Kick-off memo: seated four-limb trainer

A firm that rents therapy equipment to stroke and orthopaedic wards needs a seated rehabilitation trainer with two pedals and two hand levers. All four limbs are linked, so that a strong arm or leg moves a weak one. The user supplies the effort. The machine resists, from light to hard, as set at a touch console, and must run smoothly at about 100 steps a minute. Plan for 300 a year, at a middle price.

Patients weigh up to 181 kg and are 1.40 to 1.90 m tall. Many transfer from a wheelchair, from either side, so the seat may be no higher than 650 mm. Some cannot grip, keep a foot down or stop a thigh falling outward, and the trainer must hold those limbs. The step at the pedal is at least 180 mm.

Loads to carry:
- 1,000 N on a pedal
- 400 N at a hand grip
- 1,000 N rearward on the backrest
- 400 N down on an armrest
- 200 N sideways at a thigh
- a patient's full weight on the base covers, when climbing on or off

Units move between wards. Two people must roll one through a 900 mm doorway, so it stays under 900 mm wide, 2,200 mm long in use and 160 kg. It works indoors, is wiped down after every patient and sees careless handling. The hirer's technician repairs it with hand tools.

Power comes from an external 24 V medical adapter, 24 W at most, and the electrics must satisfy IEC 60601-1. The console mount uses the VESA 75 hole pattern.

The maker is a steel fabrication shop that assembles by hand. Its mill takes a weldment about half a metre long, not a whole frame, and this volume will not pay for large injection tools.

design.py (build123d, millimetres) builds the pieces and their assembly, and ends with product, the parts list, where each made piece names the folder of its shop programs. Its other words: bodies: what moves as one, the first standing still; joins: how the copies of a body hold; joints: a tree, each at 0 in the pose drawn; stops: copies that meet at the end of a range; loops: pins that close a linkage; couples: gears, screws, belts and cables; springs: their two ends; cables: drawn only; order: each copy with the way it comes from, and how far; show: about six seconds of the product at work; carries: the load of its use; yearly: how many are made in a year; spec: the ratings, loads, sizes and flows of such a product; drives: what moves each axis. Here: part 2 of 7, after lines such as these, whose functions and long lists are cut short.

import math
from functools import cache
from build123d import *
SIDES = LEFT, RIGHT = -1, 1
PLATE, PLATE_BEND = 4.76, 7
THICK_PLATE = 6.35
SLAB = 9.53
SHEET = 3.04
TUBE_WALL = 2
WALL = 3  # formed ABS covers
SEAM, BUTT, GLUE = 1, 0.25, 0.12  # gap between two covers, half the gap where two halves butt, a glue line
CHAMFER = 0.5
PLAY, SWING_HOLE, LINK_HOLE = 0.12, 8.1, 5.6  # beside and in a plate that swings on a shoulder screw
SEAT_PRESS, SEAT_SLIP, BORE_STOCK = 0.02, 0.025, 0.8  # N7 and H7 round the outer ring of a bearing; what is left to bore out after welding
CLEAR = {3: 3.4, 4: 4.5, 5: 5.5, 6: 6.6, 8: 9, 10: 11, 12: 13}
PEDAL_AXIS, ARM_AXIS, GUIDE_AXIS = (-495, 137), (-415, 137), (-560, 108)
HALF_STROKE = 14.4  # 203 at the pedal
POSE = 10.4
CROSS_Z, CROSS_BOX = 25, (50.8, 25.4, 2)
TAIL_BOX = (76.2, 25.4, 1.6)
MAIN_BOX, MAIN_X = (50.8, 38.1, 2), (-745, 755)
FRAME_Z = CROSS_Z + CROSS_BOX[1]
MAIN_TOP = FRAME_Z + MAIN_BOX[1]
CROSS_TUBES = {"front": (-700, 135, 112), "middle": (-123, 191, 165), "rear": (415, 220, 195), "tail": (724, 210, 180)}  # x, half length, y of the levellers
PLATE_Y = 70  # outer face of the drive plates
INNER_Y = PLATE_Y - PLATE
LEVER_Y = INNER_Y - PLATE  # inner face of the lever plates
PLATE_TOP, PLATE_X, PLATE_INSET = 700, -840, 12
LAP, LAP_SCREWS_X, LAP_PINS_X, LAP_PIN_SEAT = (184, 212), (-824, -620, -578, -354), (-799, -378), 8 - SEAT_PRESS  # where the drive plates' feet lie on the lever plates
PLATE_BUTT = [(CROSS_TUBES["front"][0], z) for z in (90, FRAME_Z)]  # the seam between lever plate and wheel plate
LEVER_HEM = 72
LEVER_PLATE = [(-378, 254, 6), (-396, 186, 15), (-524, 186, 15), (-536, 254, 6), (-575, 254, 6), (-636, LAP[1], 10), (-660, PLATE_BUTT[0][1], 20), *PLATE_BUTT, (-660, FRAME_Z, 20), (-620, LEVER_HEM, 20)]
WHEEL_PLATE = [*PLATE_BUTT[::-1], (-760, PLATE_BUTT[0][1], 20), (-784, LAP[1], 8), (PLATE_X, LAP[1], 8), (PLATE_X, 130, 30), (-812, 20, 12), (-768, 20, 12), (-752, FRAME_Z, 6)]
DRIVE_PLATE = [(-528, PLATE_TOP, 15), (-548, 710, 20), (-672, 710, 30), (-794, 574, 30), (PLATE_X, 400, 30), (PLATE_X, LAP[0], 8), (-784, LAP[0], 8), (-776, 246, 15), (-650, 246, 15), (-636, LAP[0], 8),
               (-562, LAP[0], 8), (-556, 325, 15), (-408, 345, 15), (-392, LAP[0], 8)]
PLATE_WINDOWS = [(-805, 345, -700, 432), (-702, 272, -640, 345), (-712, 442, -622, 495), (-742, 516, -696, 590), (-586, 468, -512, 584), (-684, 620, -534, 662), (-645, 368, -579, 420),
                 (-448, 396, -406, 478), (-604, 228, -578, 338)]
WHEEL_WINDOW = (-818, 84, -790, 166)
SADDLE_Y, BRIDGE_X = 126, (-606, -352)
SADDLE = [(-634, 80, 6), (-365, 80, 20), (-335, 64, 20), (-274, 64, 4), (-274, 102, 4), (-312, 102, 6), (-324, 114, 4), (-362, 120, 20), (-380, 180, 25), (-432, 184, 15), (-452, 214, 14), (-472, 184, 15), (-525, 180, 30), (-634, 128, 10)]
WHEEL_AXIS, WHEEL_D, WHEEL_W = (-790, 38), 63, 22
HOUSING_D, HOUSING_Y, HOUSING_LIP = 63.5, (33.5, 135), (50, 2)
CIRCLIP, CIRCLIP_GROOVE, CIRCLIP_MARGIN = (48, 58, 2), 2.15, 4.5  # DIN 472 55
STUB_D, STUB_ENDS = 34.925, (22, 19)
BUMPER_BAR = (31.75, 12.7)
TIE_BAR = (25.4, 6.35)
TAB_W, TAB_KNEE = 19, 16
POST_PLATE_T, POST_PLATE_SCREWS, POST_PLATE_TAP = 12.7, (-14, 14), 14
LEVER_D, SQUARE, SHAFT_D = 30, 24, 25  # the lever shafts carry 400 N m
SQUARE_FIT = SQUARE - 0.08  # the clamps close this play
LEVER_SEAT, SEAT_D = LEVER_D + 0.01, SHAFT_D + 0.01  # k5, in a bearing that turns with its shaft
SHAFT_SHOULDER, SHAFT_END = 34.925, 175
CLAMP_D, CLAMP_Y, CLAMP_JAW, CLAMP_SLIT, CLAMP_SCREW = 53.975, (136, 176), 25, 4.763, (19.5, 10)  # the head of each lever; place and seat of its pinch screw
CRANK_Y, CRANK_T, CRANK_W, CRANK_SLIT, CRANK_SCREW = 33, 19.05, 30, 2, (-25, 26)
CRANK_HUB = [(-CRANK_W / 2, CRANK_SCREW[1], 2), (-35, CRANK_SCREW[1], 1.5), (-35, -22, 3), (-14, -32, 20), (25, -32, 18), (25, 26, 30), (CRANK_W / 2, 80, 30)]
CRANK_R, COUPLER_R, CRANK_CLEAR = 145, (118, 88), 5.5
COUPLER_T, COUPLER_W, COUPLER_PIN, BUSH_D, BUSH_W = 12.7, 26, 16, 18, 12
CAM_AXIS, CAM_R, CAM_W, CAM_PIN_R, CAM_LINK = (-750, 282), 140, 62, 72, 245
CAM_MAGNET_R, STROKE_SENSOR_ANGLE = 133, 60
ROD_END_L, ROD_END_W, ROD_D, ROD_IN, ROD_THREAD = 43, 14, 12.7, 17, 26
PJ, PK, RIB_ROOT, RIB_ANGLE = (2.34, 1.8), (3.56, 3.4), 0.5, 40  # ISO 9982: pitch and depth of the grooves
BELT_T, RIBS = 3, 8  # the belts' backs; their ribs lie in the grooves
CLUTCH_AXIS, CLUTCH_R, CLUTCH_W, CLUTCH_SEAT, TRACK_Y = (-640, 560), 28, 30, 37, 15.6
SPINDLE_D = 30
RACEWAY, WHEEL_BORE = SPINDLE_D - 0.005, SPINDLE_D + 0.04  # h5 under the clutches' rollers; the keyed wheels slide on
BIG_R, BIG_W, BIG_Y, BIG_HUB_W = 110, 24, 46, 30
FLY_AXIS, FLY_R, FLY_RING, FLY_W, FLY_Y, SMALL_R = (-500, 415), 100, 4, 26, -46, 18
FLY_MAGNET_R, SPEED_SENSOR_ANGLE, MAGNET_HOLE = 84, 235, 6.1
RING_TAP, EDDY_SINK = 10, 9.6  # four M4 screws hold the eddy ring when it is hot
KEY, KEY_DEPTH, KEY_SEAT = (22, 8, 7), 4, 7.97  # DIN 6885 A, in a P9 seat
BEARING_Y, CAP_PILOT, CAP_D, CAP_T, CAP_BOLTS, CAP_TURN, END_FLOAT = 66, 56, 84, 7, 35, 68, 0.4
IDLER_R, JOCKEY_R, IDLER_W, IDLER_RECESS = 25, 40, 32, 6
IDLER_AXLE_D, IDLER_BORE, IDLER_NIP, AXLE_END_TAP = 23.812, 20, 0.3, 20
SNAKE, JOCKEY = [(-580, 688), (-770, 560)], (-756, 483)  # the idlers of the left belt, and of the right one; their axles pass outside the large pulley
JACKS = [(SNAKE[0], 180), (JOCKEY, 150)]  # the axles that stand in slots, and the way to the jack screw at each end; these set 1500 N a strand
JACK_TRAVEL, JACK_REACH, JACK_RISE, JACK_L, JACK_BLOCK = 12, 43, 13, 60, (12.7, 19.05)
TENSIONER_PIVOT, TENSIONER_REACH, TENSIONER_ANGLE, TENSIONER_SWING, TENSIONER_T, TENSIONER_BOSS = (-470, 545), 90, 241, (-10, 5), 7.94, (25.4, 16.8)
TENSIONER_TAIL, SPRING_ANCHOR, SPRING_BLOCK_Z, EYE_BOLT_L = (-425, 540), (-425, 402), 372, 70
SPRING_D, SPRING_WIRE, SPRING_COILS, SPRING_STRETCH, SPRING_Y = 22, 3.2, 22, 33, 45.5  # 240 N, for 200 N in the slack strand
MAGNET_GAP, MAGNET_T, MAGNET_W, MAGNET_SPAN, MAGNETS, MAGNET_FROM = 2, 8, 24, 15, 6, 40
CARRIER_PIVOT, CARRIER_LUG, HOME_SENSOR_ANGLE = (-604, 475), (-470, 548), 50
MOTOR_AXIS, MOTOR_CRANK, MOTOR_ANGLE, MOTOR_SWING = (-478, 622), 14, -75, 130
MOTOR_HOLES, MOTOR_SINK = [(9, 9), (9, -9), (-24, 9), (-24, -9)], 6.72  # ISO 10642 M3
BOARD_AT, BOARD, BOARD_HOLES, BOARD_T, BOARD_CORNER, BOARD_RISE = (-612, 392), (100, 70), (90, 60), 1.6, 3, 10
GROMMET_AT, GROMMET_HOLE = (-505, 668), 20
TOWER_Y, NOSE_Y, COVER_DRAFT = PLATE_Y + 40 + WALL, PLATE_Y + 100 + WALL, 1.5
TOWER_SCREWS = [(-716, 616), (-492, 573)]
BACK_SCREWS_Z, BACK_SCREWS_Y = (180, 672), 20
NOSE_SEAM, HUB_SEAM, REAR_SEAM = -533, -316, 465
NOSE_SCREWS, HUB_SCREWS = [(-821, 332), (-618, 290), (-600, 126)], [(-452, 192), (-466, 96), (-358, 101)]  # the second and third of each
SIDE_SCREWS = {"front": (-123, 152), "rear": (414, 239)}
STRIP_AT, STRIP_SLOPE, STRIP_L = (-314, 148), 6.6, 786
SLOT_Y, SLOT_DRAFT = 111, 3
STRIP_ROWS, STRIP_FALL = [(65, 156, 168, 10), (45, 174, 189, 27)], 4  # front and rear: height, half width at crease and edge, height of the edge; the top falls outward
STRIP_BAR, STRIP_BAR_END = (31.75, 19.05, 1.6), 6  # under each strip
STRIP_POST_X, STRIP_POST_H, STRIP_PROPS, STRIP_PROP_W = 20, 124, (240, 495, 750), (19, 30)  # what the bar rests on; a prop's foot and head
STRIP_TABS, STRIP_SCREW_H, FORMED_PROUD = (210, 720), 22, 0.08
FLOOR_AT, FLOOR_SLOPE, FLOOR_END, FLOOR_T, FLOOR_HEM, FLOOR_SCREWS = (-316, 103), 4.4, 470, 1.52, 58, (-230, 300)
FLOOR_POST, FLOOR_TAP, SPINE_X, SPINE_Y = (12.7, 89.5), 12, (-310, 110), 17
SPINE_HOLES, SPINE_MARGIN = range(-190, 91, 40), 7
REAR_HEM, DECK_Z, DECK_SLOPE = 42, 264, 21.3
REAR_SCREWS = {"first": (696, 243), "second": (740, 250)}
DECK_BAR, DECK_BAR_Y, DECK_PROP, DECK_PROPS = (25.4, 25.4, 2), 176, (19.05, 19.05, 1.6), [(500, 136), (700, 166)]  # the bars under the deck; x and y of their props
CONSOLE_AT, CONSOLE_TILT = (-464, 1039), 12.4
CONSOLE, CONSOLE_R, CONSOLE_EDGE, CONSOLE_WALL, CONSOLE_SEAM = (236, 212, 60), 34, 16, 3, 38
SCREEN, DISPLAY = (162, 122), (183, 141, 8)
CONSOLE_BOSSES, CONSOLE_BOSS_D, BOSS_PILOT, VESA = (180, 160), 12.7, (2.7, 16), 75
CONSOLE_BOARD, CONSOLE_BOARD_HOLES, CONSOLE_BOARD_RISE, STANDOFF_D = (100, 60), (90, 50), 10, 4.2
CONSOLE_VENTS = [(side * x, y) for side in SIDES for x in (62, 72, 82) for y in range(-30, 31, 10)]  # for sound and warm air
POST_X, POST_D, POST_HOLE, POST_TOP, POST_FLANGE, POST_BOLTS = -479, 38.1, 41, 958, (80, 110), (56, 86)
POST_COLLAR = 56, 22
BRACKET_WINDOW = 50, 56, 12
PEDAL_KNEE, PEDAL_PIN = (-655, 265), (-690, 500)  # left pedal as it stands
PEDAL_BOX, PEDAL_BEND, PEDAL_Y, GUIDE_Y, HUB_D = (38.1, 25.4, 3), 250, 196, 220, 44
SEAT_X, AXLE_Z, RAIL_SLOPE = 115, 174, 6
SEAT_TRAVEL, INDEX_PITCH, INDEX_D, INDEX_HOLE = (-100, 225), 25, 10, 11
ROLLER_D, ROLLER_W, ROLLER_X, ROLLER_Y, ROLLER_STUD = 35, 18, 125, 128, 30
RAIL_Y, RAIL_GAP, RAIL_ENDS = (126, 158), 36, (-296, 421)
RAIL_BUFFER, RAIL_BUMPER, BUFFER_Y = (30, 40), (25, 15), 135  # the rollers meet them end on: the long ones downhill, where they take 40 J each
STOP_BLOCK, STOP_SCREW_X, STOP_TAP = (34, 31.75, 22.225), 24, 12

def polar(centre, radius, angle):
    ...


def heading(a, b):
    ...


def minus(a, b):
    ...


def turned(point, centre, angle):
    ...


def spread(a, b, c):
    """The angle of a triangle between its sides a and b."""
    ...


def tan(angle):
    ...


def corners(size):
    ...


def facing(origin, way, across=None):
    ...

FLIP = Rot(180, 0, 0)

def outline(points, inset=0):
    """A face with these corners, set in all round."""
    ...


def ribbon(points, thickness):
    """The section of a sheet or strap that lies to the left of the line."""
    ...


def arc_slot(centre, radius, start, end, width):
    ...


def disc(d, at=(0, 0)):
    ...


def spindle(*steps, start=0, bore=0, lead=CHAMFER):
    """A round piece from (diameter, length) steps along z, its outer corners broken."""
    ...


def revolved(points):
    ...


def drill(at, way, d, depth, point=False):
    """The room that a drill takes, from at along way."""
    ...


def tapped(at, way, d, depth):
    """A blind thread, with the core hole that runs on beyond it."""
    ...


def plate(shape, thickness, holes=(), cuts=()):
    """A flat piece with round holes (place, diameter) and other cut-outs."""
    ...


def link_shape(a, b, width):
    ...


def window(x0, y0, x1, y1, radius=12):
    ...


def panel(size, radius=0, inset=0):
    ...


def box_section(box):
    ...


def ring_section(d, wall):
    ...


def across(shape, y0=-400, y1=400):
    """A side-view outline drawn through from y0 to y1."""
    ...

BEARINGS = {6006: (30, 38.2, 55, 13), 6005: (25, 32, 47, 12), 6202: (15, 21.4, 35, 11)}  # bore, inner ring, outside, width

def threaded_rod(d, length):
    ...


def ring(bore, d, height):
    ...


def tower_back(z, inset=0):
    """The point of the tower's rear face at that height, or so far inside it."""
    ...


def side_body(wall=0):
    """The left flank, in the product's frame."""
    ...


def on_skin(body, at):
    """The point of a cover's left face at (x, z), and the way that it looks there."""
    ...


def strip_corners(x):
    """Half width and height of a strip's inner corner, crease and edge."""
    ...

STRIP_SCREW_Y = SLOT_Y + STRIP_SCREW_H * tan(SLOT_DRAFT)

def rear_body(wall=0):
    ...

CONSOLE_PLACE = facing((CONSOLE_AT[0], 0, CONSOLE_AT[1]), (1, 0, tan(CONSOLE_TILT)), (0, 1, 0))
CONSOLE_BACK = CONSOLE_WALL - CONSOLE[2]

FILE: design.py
@cache
def console_body(half, wall=0, below=5):
    """One half, standing on the seam."""
    depth = CONSOLE_SEAM if half == "front" else CONSOLE[2] - CONSOLE_SEAM
    with BuildPart() as part:
        extrude(Plane.XY.offset(-below) * panel(CONSOLE, CONSOLE_R, wall - below * tan(3)), depth + below - wall, taper=3)
        fillet(part.edges().group_by(Axis.Z)[-1], CONSOLE_EDGE - wall)
    return part.part


CONSOLE_HALVES = {"front": CONSOLE_PLACE * Pos(0, 0, -CONSOLE_SEAM), "back": CONSOLE_PLACE * Pos(0, 0, -CONSOLE_SEAM) * Rot(0, 180, 0)}


def post_hole(half):
    """Where the post enters that half of the case, and its way."""
    own = CONSOLE_HALVES[half].inverse()
    a, b = ((own * Pos(POST_X, 0, z)).position for z in (POST_TOP - 42, POST_TOP))
    return a, (b - a).normalized()


def make_console_front():
    with BuildPart() as part:
        add(console_body("front") - console_body("front", CONSOLE_WALL, 10))
        split(bisect_by=Plane.XY.offset(BUTT))
        with BuildSketch():
            RectangleRounded(*SCREEN, 2)
        extrude(amount=CONSOLE[2], mode=Mode.SUBTRACT)
        add(drill(*post_hole("front"), POST_HOLE, 45), mode=Mode.SUBTRACT)
    return part.part


def make_console_back():
    with BuildPart() as part:
        add(console_body("back") - console_body("back", CONSOLE_WALL, 10))
        split(bisect_by=Plane.XY.offset(BUTT))
        with Locations(Plane.XY.offset(CONSOLE[2] - CONSOLE_SEAM)):
            with Locations(*corners((VESA, VESA)), *corners(CONSOLE_BOSSES), *CONSOLE_VENTS):  # VESA 75
                Hole(CLEAR[4] / 2, 10)
        add(drill(*post_hole("back"), POST_HOLE, 45), mode=Mode.SUBTRACT)
    return part.part


def make_console_boss():
    length = CONSOLE[2] - 2 * CONSOLE_WALL
    with BuildPart() as part:
        Cylinder(CONSOLE_BOSS_D / 2, length, align=(Align.CENTER, Align.CENTER, Align.MIN))
        add(drill((0, 0, 0), (0, 0, 1), *BOSS_PILOT, point=True), mode=Mode.SUBTRACT)
    return part.part


def make_console_bracket():
    """Its upright lies in the console's frame; its foot stands on the post."""
    top = (CONSOLE_PLACE.inverse() * Pos(POST_X, 0, POST_TOP)).position
    level = lambda z: (top.Y - (z - top.Z) * tan(CONSOLE_TILT), z)
    with BuildPart() as part:
        extrude(Plane.YZ * ribbon([level(top.Z + 21), (*level(CONSOLE_BACK), PLATE + PLATE_BEND), (48, CONSOLE_BACK)], PLATE), 52, both=True)
        with BuildSketch(Plane.XY.offset(CONSOLE_BACK)):
            with Locations(*corners((VESA, VESA))):
                Circle(2)
            with Locations(*corners(CONSOLE_BOARD_HOLES)):
                Circle(STANDOFF_D / 2)
            RectangleRounded(*BRACKET_WINDOW)
        extrude(amount=PLATE, mode=Mode.SUBTRACT)
        add(drill(top, (0, 1, tan(CONSOLE_TILT)), GROMMET_HOLE, PLATE + 1), mode=Mode.SUBTRACT)
    return part.part


def make_post():
    with BuildPart() as part:
        extrude(ring_section(POST_D, TUBE_WALL), POST_TOP - PLATE_TOP - PLATE)
    return part.part


def make_post_collar():
    """It flares out over the tower shells' hole."""
    bore, (d, high) = POST_D / 2 + 0.15, POST_COLLAR
    return revolved([(bore, 0), (d / 2, 0), (d / 2, 4), (bore + 2.5, 9, 10), (bore + 1.5, high), (bore, high)])


def make_post_flange():
    return plate(panel(POST_FLANGE, 10), PLATE, [((0, 0), GROMMET_HOLE), *[(p, CLEAR[8]) for p in corners(POST_BOLTS)]])


def circuit_board(size, holes):
    return plate(panel(size, BOARD_CORNER), BOARD_T, [(p, 3.2) for p in corners(holes)])


def make_console_board():
    return circuit_board(CONSOLE_BOARD, CONSOLE_BOARD_HOLES)


def make_lower_board():
    return circuit_board(BOARD, BOARD_HOLES)


def display():
    with BuildPart() as part:
        Box(*DISPLAY, align=(Align.CENTER, Align.CENTER, Align.MAX))
        Box(SCREEN[0] - 2, SCREEN[1] - 2, 2, align=(Align.CENTER, Align.CENTER, Align.MIN))
        with Locations((60, 0, -DISPLAY[2])):
            Box(8, 20, 6, align=(Align.CENTER, Align.CENTER, Align.MAX))
    return part.part


# ---------------------------------------------------------------- Linkage, as it stands

CAM_SPAN = PEDAL_AXIS[0] - CAM_AXIS[0]
CAM_PIN_ANGLE = spread(CAM_SPAN, CAM_PIN_R, CAM_LINK)  # the left pin lies so far below the line to the cranks, the right one above


def crank_pin(axis, swing, radius=CRANK_R):
    return polar(axis, radius, 90 + swing)


def cam_turn(side, swing):
    """How far the cam is turned when that side's pedal stands at swing."""
    pin = crank_pin(PEDAL_AXIS, swing)
    return heading(CAM_AXIS, pin) + side * (spread(math.dist(CAM_AXIS, pin), CAM_PIN_R, CAM_LINK) - CAM_PIN_ANGLE)


def cam_pin(side, turn):
    return polar(CAM_AXIS, CAM_PIN_R, turn + side * CAM_PIN_ANGLE)


def pedal_swing(side, turn):
    pin = cam_pin(side, turn)
    return heading(PEDAL_AXIS, pin) - spread(math.dist(PEDAL_AXIS, pin), CRANK_R, CAM_LINK) - 90


CAM_TURN = cam_turn(LEFT, POSE)
PEDAL_SWING = {LEFT: POSE, RIGHT: pedal_swing(RIGHT, CAM_TURN)}
ARM_SWING = {side: PEDAL_SWING[-side] for side in SIDES}  # each arm is coupled to the opposite pedal
STROKE = pedal_swing(LEFT, cam_turn(RIGHT, HALF_STROKE)) - POSE, HALF_STROKE - POSE
CLUTCH_TURN = round((cam_turn(RIGHT, HALF_STROKE) - cam_turn(LEFT, HALF_STROKE)) * CAM_R / CLUTCH_R)  # of the clutch shaft, in one stroke

# ---------------------------------------------------------------- Base frame
# Tubes lie along their own x.


def box_tube(box, x0, x1):
    with BuildPart() as part:
        extrude(Plane.YZ.offset(x0) * box_section(box), x1 - x0, dir=(1, 0, 0))
    return part.part


def make_main_tube():
    return box_tube(MAIN_BOX, *MAIN_X)


def make_floor_spine():
    """Two stand on the main tube, and bear a foot that treads on the slot floor."""
    under_floor = lambda x: (x, FLOOR_AT[1] + (x - FLOOR_AT[0]) * tan(FLOOR_SLOPE) - FLOOR_T / math.cos(math.radians(FLOOR_SLOPE)))
    holes = [((x, (MAIN_TOP + top) / 2), round(top - MAIN_TOP) - 2 * SPINE_MARGIN) for x, top in map(under_floor, SPINE_HOLES)]
    return plate(outline([(SPINE_X[0], MAIN_TOP), (SPINE_X[1], MAIN_TOP), under_floor(SPINE_X[1]), under_floor(SPINE_X[0])]), SHEET, holes)


def cover_post(length):
    with BuildPart() as part:
        add(ring(0, FLOOR_POST[0], length))
        add(tapped((0, 0, length), (0, 0, -1), 5, FLOOR_TAP), mode=Mode.SUBTRACT)
    return part.part


NOSE_POST_L, TOWER_POST_L, SADDLE_POST_L = NOSE_Y - WALL - INNER_Y, TOWER_Y - WALL - INNER_Y, NOSE_Y - WALL - SADDLE_Y + PLATE


def make_floor_post():
    return cover_post(FLOOR_POST[1])


def make_nose_post():
    return cover_post(NOSE_POST_L)


def make_tower_post():
    """Welded from outside and flush with the drive plate's inner face, where the magnet carrier passes."""
    return cover_post(TOWER_POST_L)


def make_saddle_post():
    return cover_post(SADDLE_POST_L)


def cross_tube(name, box):
    _, half, feet = CROSS_TUBES[name]
    with BuildPart() as part:
        add(box_tube(box, -half, half))
        for side in SIDES:
            add(drill((side * feet, 0, -box[1] / 2), (0, 0, 1), 13, box[2] + 1), mode=Mode.SUBTRACT)  # for an M10 rivet nut
    return part.part


def make_front_cross_tube():
    return cross_tube("front", CROSS_BOX)


def make_middle_cross_tube():
    return cross_tube("middle", CROSS_BOX)


def make_rear_cross_tube():
    return cross_tube("rear", CROSS_BOX)


def make_tail_cross_tube():
    return cross_tube("tail", TAIL_BOX)


def rivet_nut():
    return spindle((17, 1.5), (13, 17), start=-1.5, bore=10)


def leveller():
    return revolved([(0, 0), (24, 0), (24, 6), (9, 14), (5, 14), (5, 44), (0, 44)])


def transport_wheel():
    with BuildPart() as part:
        add(ring(12.2, WHEEL_D, WHEEL_W))
        fillet(part.edges().filter_by(GeomType.CIRCLE).group_by(SortBy.RADIUS)[-1], 5)
    return part.part


SPEED_SENSOR = polar(FLY_AXIS, FLY_MAGNET_R, SPEED_SENSOR_ANGLE)
STROKE_SENSOR = polar(CAM_AXIS, CAM_MAGNET_R, STROKE_SENSOR_ANGLE)
CAP_SCREWS = [polar(axis, CAP_BOLTS, CAP_TURN + a) for axis in (CLUTCH_AXIS, FLY_AXIS) for a in (0, 120, 240)]
MOTOR_SCREWS = [(MOTOR_AXIS[0] + x, MOTOR_AXIS[1] + z) for x, z in MOTOR_HOLES]
BOARD_SCREWS = [(BOARD_AT[0] + x, BOARD_AT[1] + z) for x, z in corners(BOARD_HOLES)]
CARRIER_R = FLY_R + MAGNET_GAP + MAGNET_T + 4
HOME_SENSOR = polar(FLY_AXIS, CARRIER_R, HOME_SENSOR_ANGLE)
SENSORS = SPEED_SENSOR, STROKE_SENSOR, HOME_SENSOR
TENSIONER_IDLER = polar(TENSIONER_PIVOT, TENSIONER_REACH, TENSIONER_ANGLE)
LAP_SCREWS, LAP_PINS = ([(x, sum(LAP) / 2) for x in places] for places in (LAP_SCREWS_X, LAP_PINS_X))
TOP_SCREWS = [(POST_X + x, PLATE_TOP - POST_PLATE_T / 2) for x in POST_PLATE_SCREWS]
HOUSING_HOLES = [(axis, HOUSING_D + 0.3) for axis in (PEDAL_AXIS, ARM_AXIS)]
COVER_POST_HOLE = FLOOR_POST[0] + 0.3
TIE_INSET = WALL + (BACK_SCREWS_Y + 4.6) * tan(COVER_DRAFT) + 10


def plate_back(*heights):
    return [(tower_back(z, PLATE_INSET)[0], z, 6) for z in heights]


def lap_holes(way):
    """For the feet of a drive plate: those ahead of the butt seam (way = -1), or behind it."""
    return [(p, d) for d, places in ((CLEAR[8], LAP_SCREWS), (LAP_PIN_SEAT, LAP_PINS)) for p in places if way * (p[0] - PLATE_BUTT[0][0]) > 0]


def make_lever_plate():
    """The inner wall of a lever box. It carries the lever housings and the bumper bars; the bridges pass through it."""
    holes = [*HOUSING_HOLES, (GUIDE_AXIS, STUB_ENDS[0] + 0.3), *lap_holes(1)]
    bridges = [Pos(x, MAIN_TOP + CROSS_BOX[1] / 2) * panel(CROSS_BOX, 2 * CROSS_BOX[2], -0.15) for x in BRIDGE_X]
    return plate(outline([*LEVER_PLATE, *plate_back(LEVER_HEM, LEVER_PLATE[0][1])]), PLATE, holes, bridges)


def make_wheel_plate():
    """It carries a transport wheel and the front foot of a drive plate."""
    return plate(outline(WHEEL_PLATE), PLATE, [(WHEEL_AXIS, 10), *lap_holes(-1)], [window(*WHEEL_WINDOW)])


def make_drive_plate():
    """Both plates have the holes of both sides. The left one is welded to its lever plate; the right one is pinned and bolted, and comes off for the belts."""
    holes = [(CAM_AXIS, SHAFT_D), (CLUTCH_AXIS, CAP_PILOT + 0.2), (FLY_AXIS, CAP_PILOT + 0.2), (SNAKE[1], 10.5), (MOTOR_AXIS, 14), (GROMMET_AT, GROMMET_HOLE), (CARRIER_PIVOT, 6), (TENSIONER_PIVOT, 10),
             *[(p, d) for d, places in ((8, SENSORS), (5, CAP_SCREWS), (CLEAR[3], MOTOR_SCREWS), (3, BOARD_SCREWS), (COVER_POST_HOLE, [*NOSE_SCREWS[:2], *TOWER_SCREWS]),
                                        (CLEAR[8], LAP_SCREWS), (SWING_HOLE, LAP_PINS), (CLEAR[6], TOP_SCREWS)) for p in places]]
    tail = heading(TENSIONER_PIVOT, TENSIONER_TAIL)
    slots = [*[link_shape(polar(at, -JACK_TRAVEL, way), polar(at, JACK_TRAVEL, way), 10.5) for at, way in JACKS],
             arc_slot(TENSIONER_PIVOT, math.dist(TENSIONER_PIVOT, TENSIONER_TAIL), tail + TENSIONER_SWING[0], tail + TENSIONER_SWING[1] - 0.6, 9)]
    with BuildPart() as part:
        add(plate(outline([*DRIVE_PLATE, *plate_back(LAP[0], PLATE_TOP)]), PLATE, holes, [*slots, *[window(*w) for w in PLATE_WINDOWS]]))
        with Locations(*MOTOR_SCREWS):
            with Locations(FLIP):
                CounterSinkHole(CLEAR[3] / 2, MOTOR_SINK / 2, PLATE, 90)
    return part.part


def screw_block(rise, d):
    """It stands on a drive plate's inner face, and its hole runs along x."""
    with BuildPart() as part:
        Box(*JACK_BLOCK, rise + JACK_BLOCK[1] / 2, align=(Align.CENTER, Align.CENTER, Align.MIN))
        add(drill((-JACK_BLOCK[0], 0, rise), (1, 0, 0), d, 2 * JACK_BLOCK[0]), mode=Mode.SUBTRACT)
    return part.part


def make_jack_block():
    return screw_block(JACK_RISE, 8)


def make_spring_block():
    return screw_block(INNER_Y - SPRING_Y, CLEAR[6])


BRIDGE_HALF = SADDLE_Y - PLATE


def make_plate_bridge():
    """Each lever box has two; they butt against those of the other box on the main tube."""
    return box_tube(CROSS_BOX, 0, BRIDGE_HALF)


def make_saddle():
    """It ties the outer ends of the lever housings and the guide stub to the bridges, and its tail carries the strip post."""
    return plate(outline(SADDLE), PLATE, [*HOUSING_HOLES, (GUIDE_AXIS, STUB_D + 0.3), *[(p, COVER_POST_HOLE) for p in (NOSE_SCREWS[2], *HUB_SCREWS)]])


CIRCLIP_Y = HOUSING_Y[1] - CIRCLIP_MARGIN - CIRCLIP_GROOVE
LEVER_BEARING_W = BEARINGS[6006][3]
LEVER_BEARINGS_Y = HOUSING_Y[0] + HOUSING_LIP[1], CIRCLIP_Y - LEVER_BEARING_W - 0.05


def lever_housing_blank(stock=0):
    seat = BEARINGS[6006][2] + SEAT_SLIP - stock
    return spindle((HOUSING_D, HOUSING_Y[1] - HOUSING_Y[0]), bore=[HOUSING_LIP, (seat, CIRCLIP_Y - LEVER_BEARINGS_Y[0]), (CIRCLIP[1], CIRCLIP_GROOVE), (seat, CIRCLIP_MARGIN)], lead=CHAMFER + stock / 2)


def make_lever_housing():
    """Bored in the welded lever box. The shaft slips in with its bearings, up to the lip, and a circlip shuts it in."""
    return lever_housing_blank()


def housing_circlip():
    bore, d, thickness = CIRCLIP
    return plate(disc(d), thickness, [((0, 0), bore)], [window(0, -5, d, 5, 0)])


LINK_Y = GUIDE_Y - ROD_END_W / 2


def make_guide_stub():
    """Thickest where it leaves the saddle; z counts from the machine's middle."""
    inner, outer, middle, start = STUB_ENDS[0] / 2, STUB_ENDS[1] / 2, STUB_D / 2, LEVER_Y - 5
    with BuildPart() as part:
        add(revolved([(0, start), (inner, start), (inner, PLATE_Y), (middle, SADDLE_Y - 14), (middle, SADDLE_Y + 16), (outer, LINK_Y - 7), (7, LINK_Y - 3), (7, LINK_Y), (0, LINK_Y)]))
        add(tapped((0, 0, LINK_Y), (0, 0, -1), 10, 20), mode=Mode.SUBTRACT)
    return part.part


def flat_bar(section, holes, d, half=LEVER_Y):
    """Between the plates, along x; its face lies at z = 0."""
    with BuildPart() as part:
        Box(2 * half, *section, align=(Align.CENTER, Align.CENTER, Align.MAX))
        with Locations(*[(side * holes, 0) for side in SIDES]):
            Hole(d / 2)
    return part.part


BUMPER_Y = CRANK_Y - CRANK_T / 2


def make_bumper_bar():
    return flat_bar(BUMPER_BAR, BUMPER_Y, 8)


def make_tie_bar():
    return flat_bar(TIE_BAR, BACK_SCREWS_Y, 5)


def make_upper_tie_bar():
    return flat_bar(TIE_BAR, BACK_SCREWS_Y, 5, INNER_Y)


def bumper(size):
    with BuildPart() as part:
        add(spindle((8, 10), size, start=-10))
    return part.part


def post_plate_blank():
    return plate(panel((POST_FLANGE[0] + 6, 2 * INNER_Y)), POST_PLATE_T, [((0, 0), 56), *[(p, 8) for p in corners(POST_BOLTS)]])


def make_post_plate():
    """The right drive plate is screwed to its edge."""
    with BuildPart() as part:
        add(post_plate_blank())
        for x in POST_PLATE_SCREWS:
            add(tapped((x, INNER_Y, POST_PLATE_T / 2), (0, -1, 0), 6, POST_PLATE_TAP), mode=Mode.SUBTRACT)
    return part.part


RAIL_PLACE = Pos(SEAT_X, 0, AXLE_Z) * Rot(0, -RAIL_SLOPE, 0)
RAIL_BOTTOM, RAIL_TOP = -ROLLER_D / 2 - PLATE, RAIL_GAP - ROLLER_D / 2 + PLATE
RAIL_STOPS = [end + way * (ROLLER_X + ROLLER_D / 2 + size[1]) for end, way, size in zip(SEAT_TRAVEL, (-1, 1), (RAIL_BUFFER, RAIL_BUMPER))]  # the faces that they stand on

STOP_SCREW = RAIL_STOPS[1] + STOP_SCREW_X, 0
POST_Y, RAIL_WEB = RAIL_Y[0] + CROSS_BOX[1] / 2, RAIL_Y[1] - PLATE


def make_rail():
    """The right one; the left one is the same, with z = 0 on the rollers' line."""
    inner, outer = RAIL_Y
    with BuildPart() as part:
        section = ribbon([(inner, RAIL_BOTTOM), (outer, RAIL_BOTTOM, PLATE + PLATE_BEND), (outer, RAIL_TOP, PLATE + PLATE_BEND), (inner, RAIL_TOP)], PLATE)
        extrude(Plane.YZ.offset(RAIL_ENDS[0]) * section, RAIL_ENDS[1] - RAIL_ENDS[0], dir=(1, 0, 0))
        with BuildSketch(Plane.XZ):
            with Locations(*[(x, 0) for x in range(SEAT_TRAVEL[0], SEAT_TRAVEL[1] + 1, INDEX_PITCH)]):
                Circle(INDEX_HOLE / 2)
            with Locations(STOP_SCREW, (sum(RAIL_ENDS) - STOP_SCREW[0], 0)):
                Circle(CLEAR[10] / 2)
        extrude(amount=-200, mode=Mode.SUBTRACT)
    return part.part


def make_rail_end():
    """Welded into a rail's front end, about the buffer's axis; x points outward."""
    inner, outer, low, high = -RAIL_BUFFER[0] / 2, RAIL_WEB - BUFFER_Y, RAIL_BOTTOM + PLATE, RAIL_TOP - PLATE
    return plate(outline([(inner, low, 2), (outer, low, PLATE_BEND + 1), (outer, high, PLATE_BEND + 1), (inner, high, 2)], PLAY), SLAB, [((0, 0), 8)])


def make_stop_block():
    """It is bolted into a rail's rear end once the carriage is in. Its bumper stands on x = 0, and it lies on the web at y = 0."""
    with BuildPart() as part:
        Box(*STOP_BLOCK, align=(Align.MIN, Align.MAX, Align.CENTER))
        add(tapped((0, BUFFER_Y - RAIL_WEB, 0), (1, 0, 0), 8, STOP_TAP), mode=Mode.SUBTRACT)
        add(drill((STOP_SCREW_X, 0, 0), (0, -1, 0), 10, STOP_BLOCK[1]), mode=Mode.SUBTRACT)
    return part.part


def rail_post_height(name):
    return AXLE_Z + (CROSS_TUBES[name][0] - SEAT_X) * tan(RAIL_SLOPE) + RAIL_BOTTOM / math.cos(math.radians(RAIL_SLOPE)) - FRAME_Z


def mitred_post(section, height, slope):
    with BuildPart() as part:
        extrude(section, height + 10)
        split(bisect_by=Plane((0, 0, height), z_dir=(-tan(slope), 0, 1)), keep=Keep.BOTTOM)
    return part.part


def rail_post(name):
    return mitred_post(box_section(CROSS_BOX), rail_post_height(name), RAIL_SLOPE)


def make_front_rail_post():
    return rail_post("middle")


def make_rear_rail_post():
    return rail_post("rear")


def deck_seat(x):
    """The middle of a deck bar's underside."""
    return x, DECK_Z + (x - REAR_SEAM) * tan(DECK_SLOPE) - (WALL + GLUE + DECK_BAR[1]) / math.cos(math.radians(DECK_SLOPE))


DECK_WEDGE = turned(minus(deck_seat(DECK_PROPS[0][0]), (SEAT_X, AXLE_Z)), (0, 0), -RAIL_SLOPE)  # its top, along and above the rollers' line
WEDGE_H, DECK_POST_H = DECK_WEDGE[1] - RAIL_TOP, deck_seat(DECK_PROPS[1][0])[1] - FRAME_Z


def make_deck_wedge():
    return mitred_post(panel(DECK_PROP), WEDGE_H, DECK_SLOPE - RAIL_SLOPE)


def make_deck_post():
    return mitred_post(box_section(DECK_PROP), DECK_POST_H, DECK_SLOPE)


def make_deck_bar():
    """Two are bonded under the rear shell's deck, and take a sitter's weight to the wedges on the rails and to the posts."""
    return box_tube(DECK_BAR, -DECK_BAR_Y, DECK_BAR_Y)


STRIP_PLACE = Pos(STRIP_AT[0], 0, STRIP_AT[1]) * Rot(0, -STRIP_SLOPE, 0)


def strip_tab_seat(x):
    """The screw's place on a strip's inner face, in the rail's frame."""
    return (RAIL_PLACE.inverse() * STRIP_PLACE * Pos(x, STRIP_SCREW_Y + WALL, STRIP_SCREW_H - WALL * tan(SLOT_DRAFT))).position


def strip_tab(x):
    seat = strip_tab_seat(x)
    high = seat.Z - RAIL_TOP
    with BuildPart() as part:
        line = [(seat.Y + 8 * tan(SLOT_DRAFT), high + 8), (seat.Y - high * tan(SLOT_DRAFT), 0, PLATE + PLATE_BEND), (RAIL_Y[1] - 12, 0)]
        extrude(Plane.YZ * ribbon(line, PLATE), TAB_W / 2, both=True)
        add(drill((0, seat.Y, high), (0, 1, -tan(SLOT_DRAFT)), 5, PLATE + 1), mode=Mode.SUBTRACT)
    return part.part


def make_front_strip_tab():
    return strip_tab(STRIP_TABS[0])


def make_rear_strip_tab():
    return strip_tab(STRIP_TABS[1])


def strip_seat(x, side=RIGHT):
    """The middle of a strip bar's underside, with x along the bar."""
    def middle(x):
        inner, crease, _ = strip_corners(x)
        y, z = polar([(a + b) / 2 for a, b in zip(inner, crease)], WALL + GLUE + STRIP_BAR[1], -90 - STRIP_FALL)
        return Vector(x, side * y, z)

    way = middle(STRIP_L) - middle(0)
    return STRIP_PLACE * facing(middle(x), way.cross(Vector(0, 1, -side * tan(STRIP_FALL))), way)


def make_strip_bar():
    """Bonded under a strip's top from end to end, it takes a treading foot to the post and the props."""
    return box_tube(STRIP_BAR, STRIP_BAR_END, STRIP_L - STRIP_BAR_END)


def make_strip_post():
    """Welded along the tail of a saddle."""
    return mitred_post(box_section(DECK_PROP), STRIP_POST_H, STRIP_FALL)


STRIP_BAR_SLOPE, PROP_Y = heading((0, 0), tuple(strip_seat(0).x_axis.direction)[::2]), SADDLE_Y + DECK_PROP[0] / 2


def under_strip(x, side=RIGHT):
    """Where the post or a prop meets the bar; it stands square to the bar's slope, and its x points inward."""
    seat = strip_seat(x, side)
    at = seat.position + seat.y_axis.direction * ((side * PROP_Y - seat.position.Y) / seat.y_axis.direction.Y)
    return facing(at, (-tan(STRIP_BAR_SLOPE), 0, 1), (0, -side, 0))


def strip_prop(x):
    """It stands across a rail, and its head is as wide as the bar."""
    foot, middle = STRIP_PROP_W[0] / 2, PROP_Y - strip_seat(x).position.Y
    high = (RAIL_PLACE.inverse() * under_strip(x)).position.Z - RAIL_TOP - THICK_PLATE / 2 * tan(RAIL_SLOPE - STRIP_BAR_SLOPE)
    head = [middle + way * STRIP_PROP_W[1] / 2 for way in (1, -1)]
    return plate(outline([(-foot, -high), (foot, -high), *[(y, y * tan(STRIP_FALL)) for y in head]]), THICK_PLATE)


def make_front_strip_prop():
    return strip_prop(STRIP_PROPS[0])


def make_middle_strip_prop():
    return strip_prop(STRIP_PROPS[1])


def make_rear_strip_prop():
    return strip_prop(STRIP_PROPS[2])


@cache
def cover_seat(name, side=LEFT):
    """Where a screw enters a side shell or the rear shell, and the way that the shell looks there."""
    point, normal = on_skin(side_body(), SIDE_SCREWS[name]) if name in SIDE_SCREWS else on_skin(rear_body(), REAR_SCREWS[name])
    return [Vector(v.X, -side * v.Y, v.Z) for v in (point, normal)]


TAB_SET = {"front": WALL + 0.35, "rear": WALL + 0.1, "first": WALL + 0.25, "second": WALL + 0.3}  # the shells are hollow there


def cover_tab_place(name, side):
    point, normal = cover_seat(name, side)
    seat = point - normal * TAB_SET[name]
    return facing((seat.X, seat.Y, FRAME_Z), (0, 0, 1), (normal.X, normal.Y, 0))


def cover_tab(name):
    """It stands on a cross tube, and its top leans in with the shell; x points outward."""
    point, normal = cover_seat(name)
    lean, high = math.degrees(math.asin(normal.Z)), (point - normal * TAB_SET[name]).Z - FRAME_Z
    knee = polar((0, high), -TAB_KNEE, 90 + lean)
    with BuildPart() as part:
        extrude(Plane.XZ * ribbon([(knee[0], 0), (*knee, PLATE + PLATE_BEND), polar((0, high), 9, 90 + lean)], PLATE), TAB_W / 2, both=True)
        add(drill((0, 0, high), (-1, 0, -tan(lean)), 5, PLATE + 1), mode=Mode.SUBTRACT)
    return part.part


def make_front_side_tab():
    return cover_tab("front")


def make_rear_side_tab():
    return cover_tab("rear")


def make_first_tail_tab():
    return cover_tab("first")


def make_second_tail_tab():
    return cover_tab("second")


# ---------------------------------------------------------------- Lever shafts, cranks and links

SHAFT_START = CRANK_Y - CRANK_T


SHAFT_SQUARES = (SHAFT_START, CRANK_T), (CLAMP_Y[0], SHAFT_END - CLAMP_Y[0])


def make_lever_shaft():
    """z counts from the machine's middle. A bearing is pressed on from each end, and a square at each end carries the torque."""
    inner, outer = LEVER_BEARINGS_Y
    seat, lead, shoulder = LEVER_SEAT / 2, LEVER_D / 2 - 0.1, SHAFT_SHOULDER / 2
    end = lambda tip, face, way: [(0, tip), (lead - CHAMFER, tip), (lead, tip + way * CHAMFER), (lead, face - way * (LEVER_BEARING_W + 1)), (seat, face - way * LEVER_BEARING_W), (seat, face), (shoulder, face)]
    with BuildPart() as part:
        add(revolved([*end(SHAFT_START, inner + LEVER_BEARING_W, 1), *end(SHAFT_END, outer, -1)[::-1]]))
        for z, length in SHAFT_SQUARES:
            with BuildSketch(Plane.XY.offset(z)):
                Circle(LEVER_D)
                Rectangle(SQUARE_FIT, SQUARE_FIT, mode=Mode.SUBTRACT)
            extrude(amount=length, mode=Mode.SUBTRACT)
    return part.part


def crank_blank(pins, notched=False):
    """It points along y; pins: radius and diameter of its holes. The pedal cranks are the longer ones, and carry the cam links."""
    tip = [(side * CRANK_W / 2, pins[-1][0] + CRANK_W / 2, CRANK_W / 2 - 0.5) for side in (1, -1)]
    neighbour = [minus(turned(p, PEDAL_AXIS, -STROKE[0] - POSE), PEDAL_AXIS) for p in (ARM_AXIS, crank_pin(ARM_AXIS, HALF_STROKE, COUPLER_R[0]))]
    notch = [link_shape(*neighbour, CRANK_W + 2 * CRANK_CLEAR)] * notched
    return plate(outline([*CRANK_HUB, *tip]), CRANK_T, [((0, r), d) for r, d in pins], [panel((SQUARE, SQUARE)), *notch])


def crank(*pattern):
    """Slit toward -x; a screw across the slit pinches it on its square."""
    with BuildPart() as part:
        add(crank_blank(*pattern))
        Box(2 * SQUARE, CRANK_SLIT, CRANK_T, align=(Align.MAX, Align.CENTER, Align.MIN), mode=Mode.SUBTRACT)
        for d, depth in ((CLEAR[10], CRANK_SCREW[1]), (10, 3 * SQUARE)):
            add(drill((*CRANK_SCREW, CRANK_T / 2), (0, -1, 0), d, depth), mode=Mode.SUBTRACT)
    return part.part


UPPER_PIN, LOWER_PIN, LINK_PIN = (COUPLER_R[0], COUPLER_PIN), (COUPLER_R[1], COUPLER_PIN), (CRANK_R, 10)


def make_pedal_crank():
    return crank([UPPER_PIN, LINK_PIN])


def make_notched_pedal_crank():
    """The right one; the tip of the arm crank behind it swings into its notch."""
    return crank([LOWER_PIN, LINK_PIN], True)


def make_short_arm_crank():
    return crank([LOWER_PIN])


def make_arm_crank():
    return crank([UPPER_PIN])


CLIP_T = 1.3  # DIN 6799 12
PIN_COLLAR = SHAFT_START - COUPLER_T / 2 - 0.2


def make_coupler_pin():
    """Pressed into a crank up to z = 0."""
    return spindle((COUPLER_PIN + 0.03, CRANK_T - 1), (20, PIN_COLLAR), (COUPLER_PIN - 0.05, COUPLER_T + 0.4), (12, CLIP_T + 0.05), (COUPLER_PIN - 0.05, 2.5), start=1 - CRANK_T)


def coupler_clip():
    return plate(disc(23), CLIP_T, [((0, 0), 12)], [outline([(0, -5), (12, -6.5), (12, 6.5), (0, 5)])])


def make_coupler():
    ends = (0, 0), minus(ARM_AXIS, PEDAL_AXIS)
    return plate(link_shape(*ends, COUPLER_W), COUPLER_T, [(p, BUSH_D) for p in ends])


def rod_end():
    """ISO 12240-4 K, M10 female; its shank points along x."""
    with BuildPart() as part:
        Cylinder(14, 10.5)
        add(facing((11, 0, 0), (1, 0, 0)) * spindle((15, ROD_END_L - 18), (19, 7)))
        Sphere(9.55, mode=Mode.SUBTRACT)
        add(drill((ROD_END_L, 0, 0), (-1, 0, 0), 10, 21), mode=Mode.SUBTRACT)
    return part.part


def rod_end_ball():
    with BuildPart() as part:
        Sphere(9.5)
        Box(30, 30, ROD_END_W, mode=Mode.INTERSECT)
        Hole(5)
    return part.part


def link_rod(centres):
    """Threaded M10 at both ends; z = 0 is the middle of a rod end's ball."""
    length = centres - 2 * (ROD_END_L - ROD_IN)
    return spindle((10, ROD_THREAD), (7.8, 3), (ROD_D, length - 2 * ROD_THREAD - 6), (7.8, 3), (10, ROD_THREAD), start=ROD_END_L - ROD_IN)


def make_cam_link():
    return link_rod(CAM_LINK)


def make_guide_link():
    return link_rod(math.dist(PEDAL_AXIS, PEDAL_PIN))


# ---------------------------------------------------------------- Cam, belts and brake


def rib_places(section, middle=0):
    return [middle + (k - (RIBS - 1) / 2) * section[0] for k in range(RIBS)]


def grooves(radius, section, *middles):
    """The V-grooves of a pulley, as the room that they take."""
    floor, top = radius - section[1], radius + 0.6
    mouth = RIB_ROOT / 2 + (top - floor) * tan(RIB_ANGLE / 2)
    return [revolved([(floor, z - RIB_ROOT / 2), (top, z - mouth), (top, z + mouth), (floor, z + RIB_ROOT / 2)]) for middle in middles for z in rib_places(section, middle)]


CAST_DRAFT, CAST_STOCK = 3, 3
CAM_RIM, BIG_RIM, FLY_RIM = 14, 11, 18


def wheel_casting(radius, width, rim, hub, hub_width, web, holes, bosses=(), stock=0):
    """A cast wheel about z: rim, web with round holes, hub and pin bosses, drafted from z = 0. With stock, as cast."""
    lean = lambda height: height * tan(CAST_DRAFT)
    w, h, r = width / 2 + stock, hub_width / 2 + stock, radius + stock
    half = [(r + lean(w) * bool(stock), 0), (r, w), (radius - rim + lean(w), w), (radius - rim, web / 2, 4), (hub + lean(h), web / 2, 4), (hub, h), (0, h)]
    with BuildPart() as part:
        add(revolved([*half[not stock:], *[(p[0], -p[1], *p[2:]) for p in half[:0:-1]]]))
        for at, side in bosses:
            add(facing((*at, 0), (0, 0, side)) * revolved([(0, 0), (15 + lean(w), 0), (15, w), (0, w)]))
        for at, d in holes:
            add(Pos(at) * revolved([(0, -web), (d / 2 + lean(web), -web), (d / 2, 0), (d / 2 + lean(web), web), (0, web)]), mode=Mode.SUBTRACT)
    return part.part


CAM_PINS = [(polar((0, 0), CAM_PIN_R, side * CAM_PIN_ANGLE), -side) for side in SIDES]
CAM_MAGNET = polar((0, 0), CAM_MAGNET_R, STROKE_SENSOR_ANGLE)
CAM_SEAT = 42, CAM_W / 2 - BEARINGS[6005][3]  # the bore between its bearings, and their inner faces


def cam_casting(stock=0):
    return wheel_casting(CAM_R, CAM_W, CAM_RIM, 33, CAM_W, 10, [(polar((0, 0), 84, a), 62) for a in (0, 125, 180, 235)], CAM_PINS, stock)


def make_cam():
    """The reversing cam: a link on each face, above and below its axle; z points to the left."""
    _, _, seat, width = BEARINGS[6005]
    with BuildPart() as part:
        add(cam_casting())
        Hole(CAM_SEAT[0] / 2)
        for side in SIDES:
            add(drill((0, 0, side * CAM_W / 2), (0, 0, -side), seat - SEAT_PRESS, width), mode=Mode.SUBTRACT)
        add(grooves(CAM_R, PK, -TRACK_Y, TRACK_Y), mode=Mode.SUBTRACT)
        for at, side in CAM_PINS:
            add(tapped((*at, side * CAM_W / 2), (0, 0, -side), 10, 22), mode=Mode.SUBTRACT)
        add(drill((*CAM_MAGNET, CAM_W / 2), (0, 0, -1), MAGNET_HOLE, 3), mode=Mode.SUBTRACT)
    return part.part


def make_cam_axle():
    length = 2 * PLATE_Y - 1
    with BuildPart() as part:
        add(spindle((SHAFT_D - 0.02, length), start=-length / 2))
        for side in SIDES:
            add(tapped((0, 0, side * length / 2), (0, 0, -side), 10, AXLE_END_TAP), mode=Mode.SUBTRACT)
    return part.part


def make_cam_sleeve():
    return spindle((31, INNER_Y - CAM_W / 2), bore=25.5)


def make_cam_spacer():
    return spindle((31, 2 * CAM_SEAT[1]), bore=25.5)


def make_clutch_pulley():
    with BuildPart() as part:
        add(spindle((2 * CLUTCH_R, CLUTCH_W), start=-CLUTCH_W / 2, bore=CLUTCH_SEAT - SEAT_PRESS))
        add(grooves(CLUTCH_R, PK, 0), mode=Mode.SUBTRACT)
    return part.part


def roller_clutch():
    return spindle((CLUTCH_SEAT, CLUTCH_W), start=-CLUTCH_W / 2, bore=WHEEL_BORE)


KEYWAY = SPINDLE_D / 2 + 3.3


def keyed_bore(length):
    """DIN 6885 bore about z, with its keyway toward +x."""
    return Solid.extrude(Pos(0, 0, -length / 2) * (disc(WHEEL_BORE) + Pos(KEYWAY / 2, 0) * panel((KEYWAY, KEY[1]))).face(), (0, 0, length))


KEY_PLACE = facing((SPINDLE_D / 2 - KEY_DEPTH, 0, 0), (1, 0, 0), (0, 0, 1))


def key_seat(z):
    return Pos(0, 0, z) * KEY_PLACE * parallel_key(KEY_SEAT)


def key_ends(z):
    return z - (KEY[0] - KEY[1]) / 2, z + (KEY[0] - KEY[1]) / 2


def parallel_key(width=KEY[1]):
    return plate(link_shape(*[(x, 0) for x in key_ends(0)], width), KEY[2])


JOURNAL, SLEEVE_END = BEARINGS[6005][3], 3
BIG_FACES = BIG_Y - BIG_HUB_W / 2, BIG_Y + BIG_HUB_W / 2
FLY_FACES = FLY_Y - FLY_W / 2, FLY_Y + FLY_W / 2


def clutch_shaft_blank(stock=0):
    """With stock on the diameters that are ground."""
    return spindle((SEAT_D + stock, JOURNAL + SLEEVE_END), (RACEWAY + stock, BEARING_Y - SLEEVE_END + BIG_FACES[1]), (36, BEARING_Y - BIG_FACES[1] - 1), (31, 1), (SEAT_D + stock, JOURNAL), start=-BEARING_Y - JOURNAL)


def make_clutch_shaft():
    """z is the machine's y. The clutches' rollers run on its hardened middle."""
    with BuildPart() as part:
        add(clutch_shaft_blank())
        add(key_seat(BIG_Y), mode=Mode.SUBTRACT)
    return part.part


def shaft_sleeve(length):
    """Its end is held between the shaft's shoulder and the bearing's inner ring, at z = 0."""
    return spindle((31, 1.5), (36, length - 1.5), bore=[(25.5, SLEEVE_END), (30.5, length - SLEEVE_END)])


def make_clutch_sleeve():
    return shaft_sleeve(BEARING_Y - TRACK_Y - CLUTCH_W / 2 - 0.2)


def make_flywheel_shaft():
    """z is the machine's y; the small pulley is cut in it."""
    with BuildPart() as part:
        add(spindle((SEAT_D, JOURNAL + SLEEVE_END), (SPINDLE_D, BEARING_Y - SLEEVE_END + FLY_FACES[1]), (2 * SMALL_R, BEARING_Y - FLY_FACES[1] - 2), (31, 2), (SEAT_D, JOURNAL), start=-BEARING_Y - JOURNAL))
        add(grooves(SMALL_R, PJ, BIG_Y), mode=Mode.SUBTRACT)
        add(key_seat(FLY_Y), mode=Mode.SUBTRACT)
    return part.part


def make_flywheel_sleeve():
    return shaft_sleeve(BEARING_Y + FLY_FACES[0] - 0.1)


def large_pulley_casting(stock=0):
    return wheel_casting(BIG_R, BIG_W, BIG_RIM, 28, BIG_HUB_W, 8, [(polar((0, 0), 66, a), 48) for a in range(0, 360, 60)], stock=stock)


def make_large_pulley():
    with BuildPart() as part:
        add(large_pulley_casting())
        add(keyed_bore(BIG_HUB_W), mode=Mode.SUBTRACT)
        add(grooves(BIG_R, PJ, 0), mode=Mode.SUBTRACT)
    return part.part


FLY_IRON_R = FLY_R - FLY_RING
FLY_MAGNET = polar((0, 0), FLY_MAGNET_R, 0)


def flywheel_casting(stock=0):
    return wheel_casting(FLY_IRON_R, FLY_W, FLY_RIM, 26, FLY_W, 8, [(polar((0, 0), 52, a), 36) for a in range(45, 360, 90)], stock=stock)


def rim_places(radius):
    """The screws of the eddy ring: place, and the way in."""
    return [((*polar((0, 0), radius, a), 0), (*polar((0, 0), -1, a), 0)) for a in range(45, 360, 90)]


def make_flywheel():
    with BuildPart() as part:
        add(flywheel_casting())
        add(keyed_bore(FLY_W), mode=Mode.SUBTRACT)
        add(drill((*FLY_MAGNET, -FLY_W / 2), (0, 0, 1), MAGNET_HOLE, 3), mode=Mode.SUBTRACT)
        for at, way in rim_places(FLY_IRON_R):
            add(tapped(at, way, 4, RING_TAP), mode=Mode.SUBTRACT)
    return part.part


def make_eddy_ring():
    with BuildPart() as part:
        add(spindle((2 * FLY_R, FLY_W), start=-FLY_W / 2, bore=2 * FLY_IRON_R - 0.1))
        with Locations(*[facing(at, -Vector(way)) for at, way in rim_places(FLY_R)]):
            CounterSinkHole(CLEAR[4] / 2, EDDY_SINK / 2, FLY_RING + 1, 90)
    return part.part


def make_bearing_cap():
    """z = 0 bears on the drive plate. It slips over its bearing, which stays on the shaft."""
    _, _, seat, width = BEARINGS[6005]
    pilot = PLATE_Y - BEARING_Y
    with BuildPart() as part:
        add(spindle((CAP_PILOT, pilot), (CAP_D, CAP_T), (CAP_PILOT, 4), start=-pilot, bore=[(seat + SEAT_SLIP, width + END_FLOAT), (40, pilot + CAP_T + 4 - width - END_FLOAT)]))
        with Locations((0, 0, CAP_T)):
            with PolarLocations(CAP_BOLTS, 3):
                Hole(CLEAR[5] / 2)
    return part.part


def idler_roller(radius):
    return spindle((2 * radius, IDLER_W - 2), start=1, bore=[(25.2, IDLER_W / 2 - 5), (32.2, 8), (25.2, IDLER_W / 2 - 5)])


def idler_core():
    """The inner rings of two bearings, and the spacer between them."""
    return spindle((25, IDLER_W / 2 - 3.9), (32, 7.8), (25, IDLER_W / 2 - 3.9), bore=IDLER_BORE, lead=0)


def tensioner_roller():
    return spindle((2 * IDLER_R, IDLER_W - 2), start=1, bore=[(21, IDLER_W / 2 - 5), (26.2, 8), (16.2, IDLER_W / 2 - 5)])


def tensioner_core():
    """The head of its screw lies inside the roller."""
    return spindle((17, IDLER_W / 2 - 3.9 - IDLER_RECESS), (26, 7.8), (16, IDLER_W / 2 - 3.9), start=IDLER_RECESS, bore=10.2)


IDLER_OUT = TRACK_Y + IDLER_W / 2


def make_idler_axle():
    """It spans both drive plates, and its shoulder lies at z = 0. It ends just short of its sleeve, so that the screws clamp the idler's core."""
    shank, seat = INNER_Y + IDLER_OUT - IDLER_W, INNER_Y - IDLER_OUT + IDLER_W - IDLER_NIP
    with BuildPart() as part:
        add(spindle((IDLER_AXLE_D, shank), (IDLER_BORE - 0.02, seat), start=-shank))
        for z, way in ((-shank, 1), (seat, -1)):
            add(tapped((0, 0, z), (0, 0, way), 10, AXLE_END_TAP), mode=Mode.SUBTRACT)
    return part.part


def make_idler_sleeve():
    return spindle((IDLER_AXLE_D, INNER_Y - IDLER_OUT), bore=IDLER_BORE + 0.05, lead=0.3)


def belt(wheels, section):
    """Round the wheels (centre, radius) anticlockwise; a negative radius presses on its back."""
    def loop(out):
        sized = [(c, r + out if r > 0 else r - BELT_T + out) for c, r in wheels]
        runs = []
        for (a, ra), (b, rb) in zip(sized, [*sized[1:], sized[0]]):
            way = heading(a, b) - math.degrees(math.acos((ra - rb) / math.dist(a, b)))
            runs.append((polar(a, ra, way), polar(b, rb, way), way))
        edges = []
        for k, (c, r) in enumerate(sized):
            arrive, leave = runs[k - 1], runs[k]
            wrap = (leave[2] - arrive[2]) % 360 - 360 * (r < 0)
            edges += [Edge.make_three_point_arc(arrive[1], polar(c, r, arrive[2] + wrap / 2), leave[0]), Edge.make_line(*leave[:2])]
        return Wire(edges)

    with BuildPart() as part:
        extrude(Face(loop(BELT_T), [loop(0)]), RIBS * section[0] / 2, both=True)
    return part.part


def left_belt():
    """Ribbed on both sides: it takes its clutch pulley on its back, and so turns it the other way."""
    return belt([(CAM_AXIS, CAM_R), (SNAKE[0], IDLER_R), (SNAKE[1], IDLER_R), (CLUTCH_AXIS, -CLUTCH_R)], PK)  # its ribs stand it 2 off the plain idlers, which takes 10 more belt


def right_belt():
    return belt([(CAM_AXIS, CAM_R), (CLUTCH_AXIS, CLUTCH_R), (JOCKEY, -JOCKEY_R)], PK)


def brake_belt():
    return belt([(CLUTCH_AXIS, BIG_R), (FLY_AXIS, SMALL_R), (TENSIONER_IDLER, -IDLER_R)], PJ)


def make_tensioner_arm():
    idler, tail = minus(TENSIONER_IDLER, TENSIONER_PIVOT), minus(TENSIONER_TAIL, TENSIONER_PIVOT)
    return plate((disc(32) + link_shape((0, 0), idler, 24) + link_shape((0, 0), tail, 20)).face(), TENSIONER_T, [((0, 0), 18.2), (idler, 10), (tail, 8)])


def make_tensioner_boss():
    """Its spigot is welded into the arm, whose inner face lies at z = 0."""
    return spindle(TENSIONER_BOSS, (18, TENSIONER_T), start=-TENSIONER_BOSS[1], bore=12.1)


def eye_bolt():
    """DIN 444 M6; it hangs from its eye. Run up, it lets the spring be hooked on slack."""
    with BuildPart() as part:
        add(across(disc(14), -3.5, 3.5))
        add(threaded_rod(6, EYE_BOLT_L))
        add(across(disc(6)), mode=Mode.SUBTRACT)
    return part.part


SPRING_HOOKS = 0.5, 4.45  # the wire of each hook lies so far above the middle of the eye, and of the pin
SPRING_L = TENSIONER_TAIL[1] - SPRING_ANCHOR[1] + SPRING_HOOKS[1] - SPRING_HOOKS[0]
SPRING_FREE = SPRING_L - SPRING_STRETCH


def hooked_spring(d, wire, length):
    with BuildPart() as part:
        add(ring(d - 2 * wire, d, length))
        with Locations((0, 0, 0), (0, 0, length)):
            Box(d - 3 * wire, d, 2 * (d - 2 * wire), mode=Mode.SUBTRACT)
    return part.part


def make_tensioner_spring():
    return hooked_spring(SPRING_D, SPRING_WIRE, SPRING_L)


MAGNET_R = FLY_R + MAGNET_GAP
SHOE_R, SHOE_W, SHOE_T = MAGNET_R + MAGNET_T, 25, 3.04
SHOE_ANGLES = MAGNET_FROM - 2, MAGNET_FROM + MAGNETS * (MAGNET_SPAN + 1) + 1


def sector(inner, outer, start, end, height):
    with BuildPart() as part:
        revolve(Rot(0, 0, start) * (Plane.XZ * outline([(inner, 0), (outer, 0), (outer, height), (inner, height)])), Axis.Z, end - start)
    return part.part


def brake_magnet():
    return sector(MAGNET_R, SHOE_R, 0, MAGNET_SPAN, MAGNET_W)


def make_magnet_shoe():
    return sector(SHOE_R, SHOE_R + SHOE_T, *SHOE_ANGLES, SHOE_W)


def make_magnet_carrier():
    """About the flywheel's axis. A small magnet in its outer face, south pole out, stands before the home sensor at full load."""
    pivot, lug = minus(CARRIER_PIVOT, FLY_AXIS), minus(CARRIER_LUG, FLY_AXIS)
    shape = arc_slot((0, 0), CARRIER_R, SHOE_ANGLES[0], heading((0, 0), pivot), 22) + disc(26, pivot) + link_shape(polar((0, 0), CARRIER_R, heading((0, 0), lug)), lug, 20)
    return plate(shape.face(), PLATE, [(pivot, SWING_HOLE), (lug, 4), (minus(HOME_SENSOR, FLY_AXIS), MAGNET_HOLE)])


MOTOR_PIN = polar(MOTOR_AXIS, MOTOR_CRANK, MOTOR_ANGLE)


def make_motor_crank():
    """Its set screw bears on the shaft's flat, from -x."""
    with BuildPart() as part:
        add(plate(link_shape((0, 0), (MOTOR_CRANK, 0), 17), PLATE, [((0, 0), 6), ((MOTOR_CRANK, 0), 4)]))
        add(drill((0, 0, PLATE / 2), (-1, 0, 0), 3, 9), mode=Mode.SUBTRACT)
    return part.part


def make_magnet_link():
    ends = (0, 0), (math.dist(MOTOR_PIN, CARRIER_LUG), 0)
    return plate(link_shape(*ends, 16), PLATE, [(p, LINK_HOLE) for p in ends])


def gear_motor():
    """JGY-370 pattern, ordered with a shaft 11 long; its face lies at z = 0, its shaft points to -z."""
    with BuildPart() as part:
        with Locations((-8, 0, 0)):
            Box(46, 32, 22, align=(Align.CENTER, Align.CENTER, Align.MIN))
        add(drill((-31, 0, 14), (-1, 0, 0), 24.4, 31))
        add(drill((-62, 0, 14), (-1, 0, 0), 22, 12))  # encoder
        add(drill((0, 0, 0), (0, 0, 1), 6.1, 3), mode=Mode.SUBTRACT)
        add(drill((0, 0, 3), (0, 0, 1), 20.2, 10), mode=Mode.SUBTRACT)
        for at in MOTOR_HOLES:
            add(drill((*at, 0), (0, 0, 1), 3, 7), mode=Mode.SUBTRACT)
    return part.part
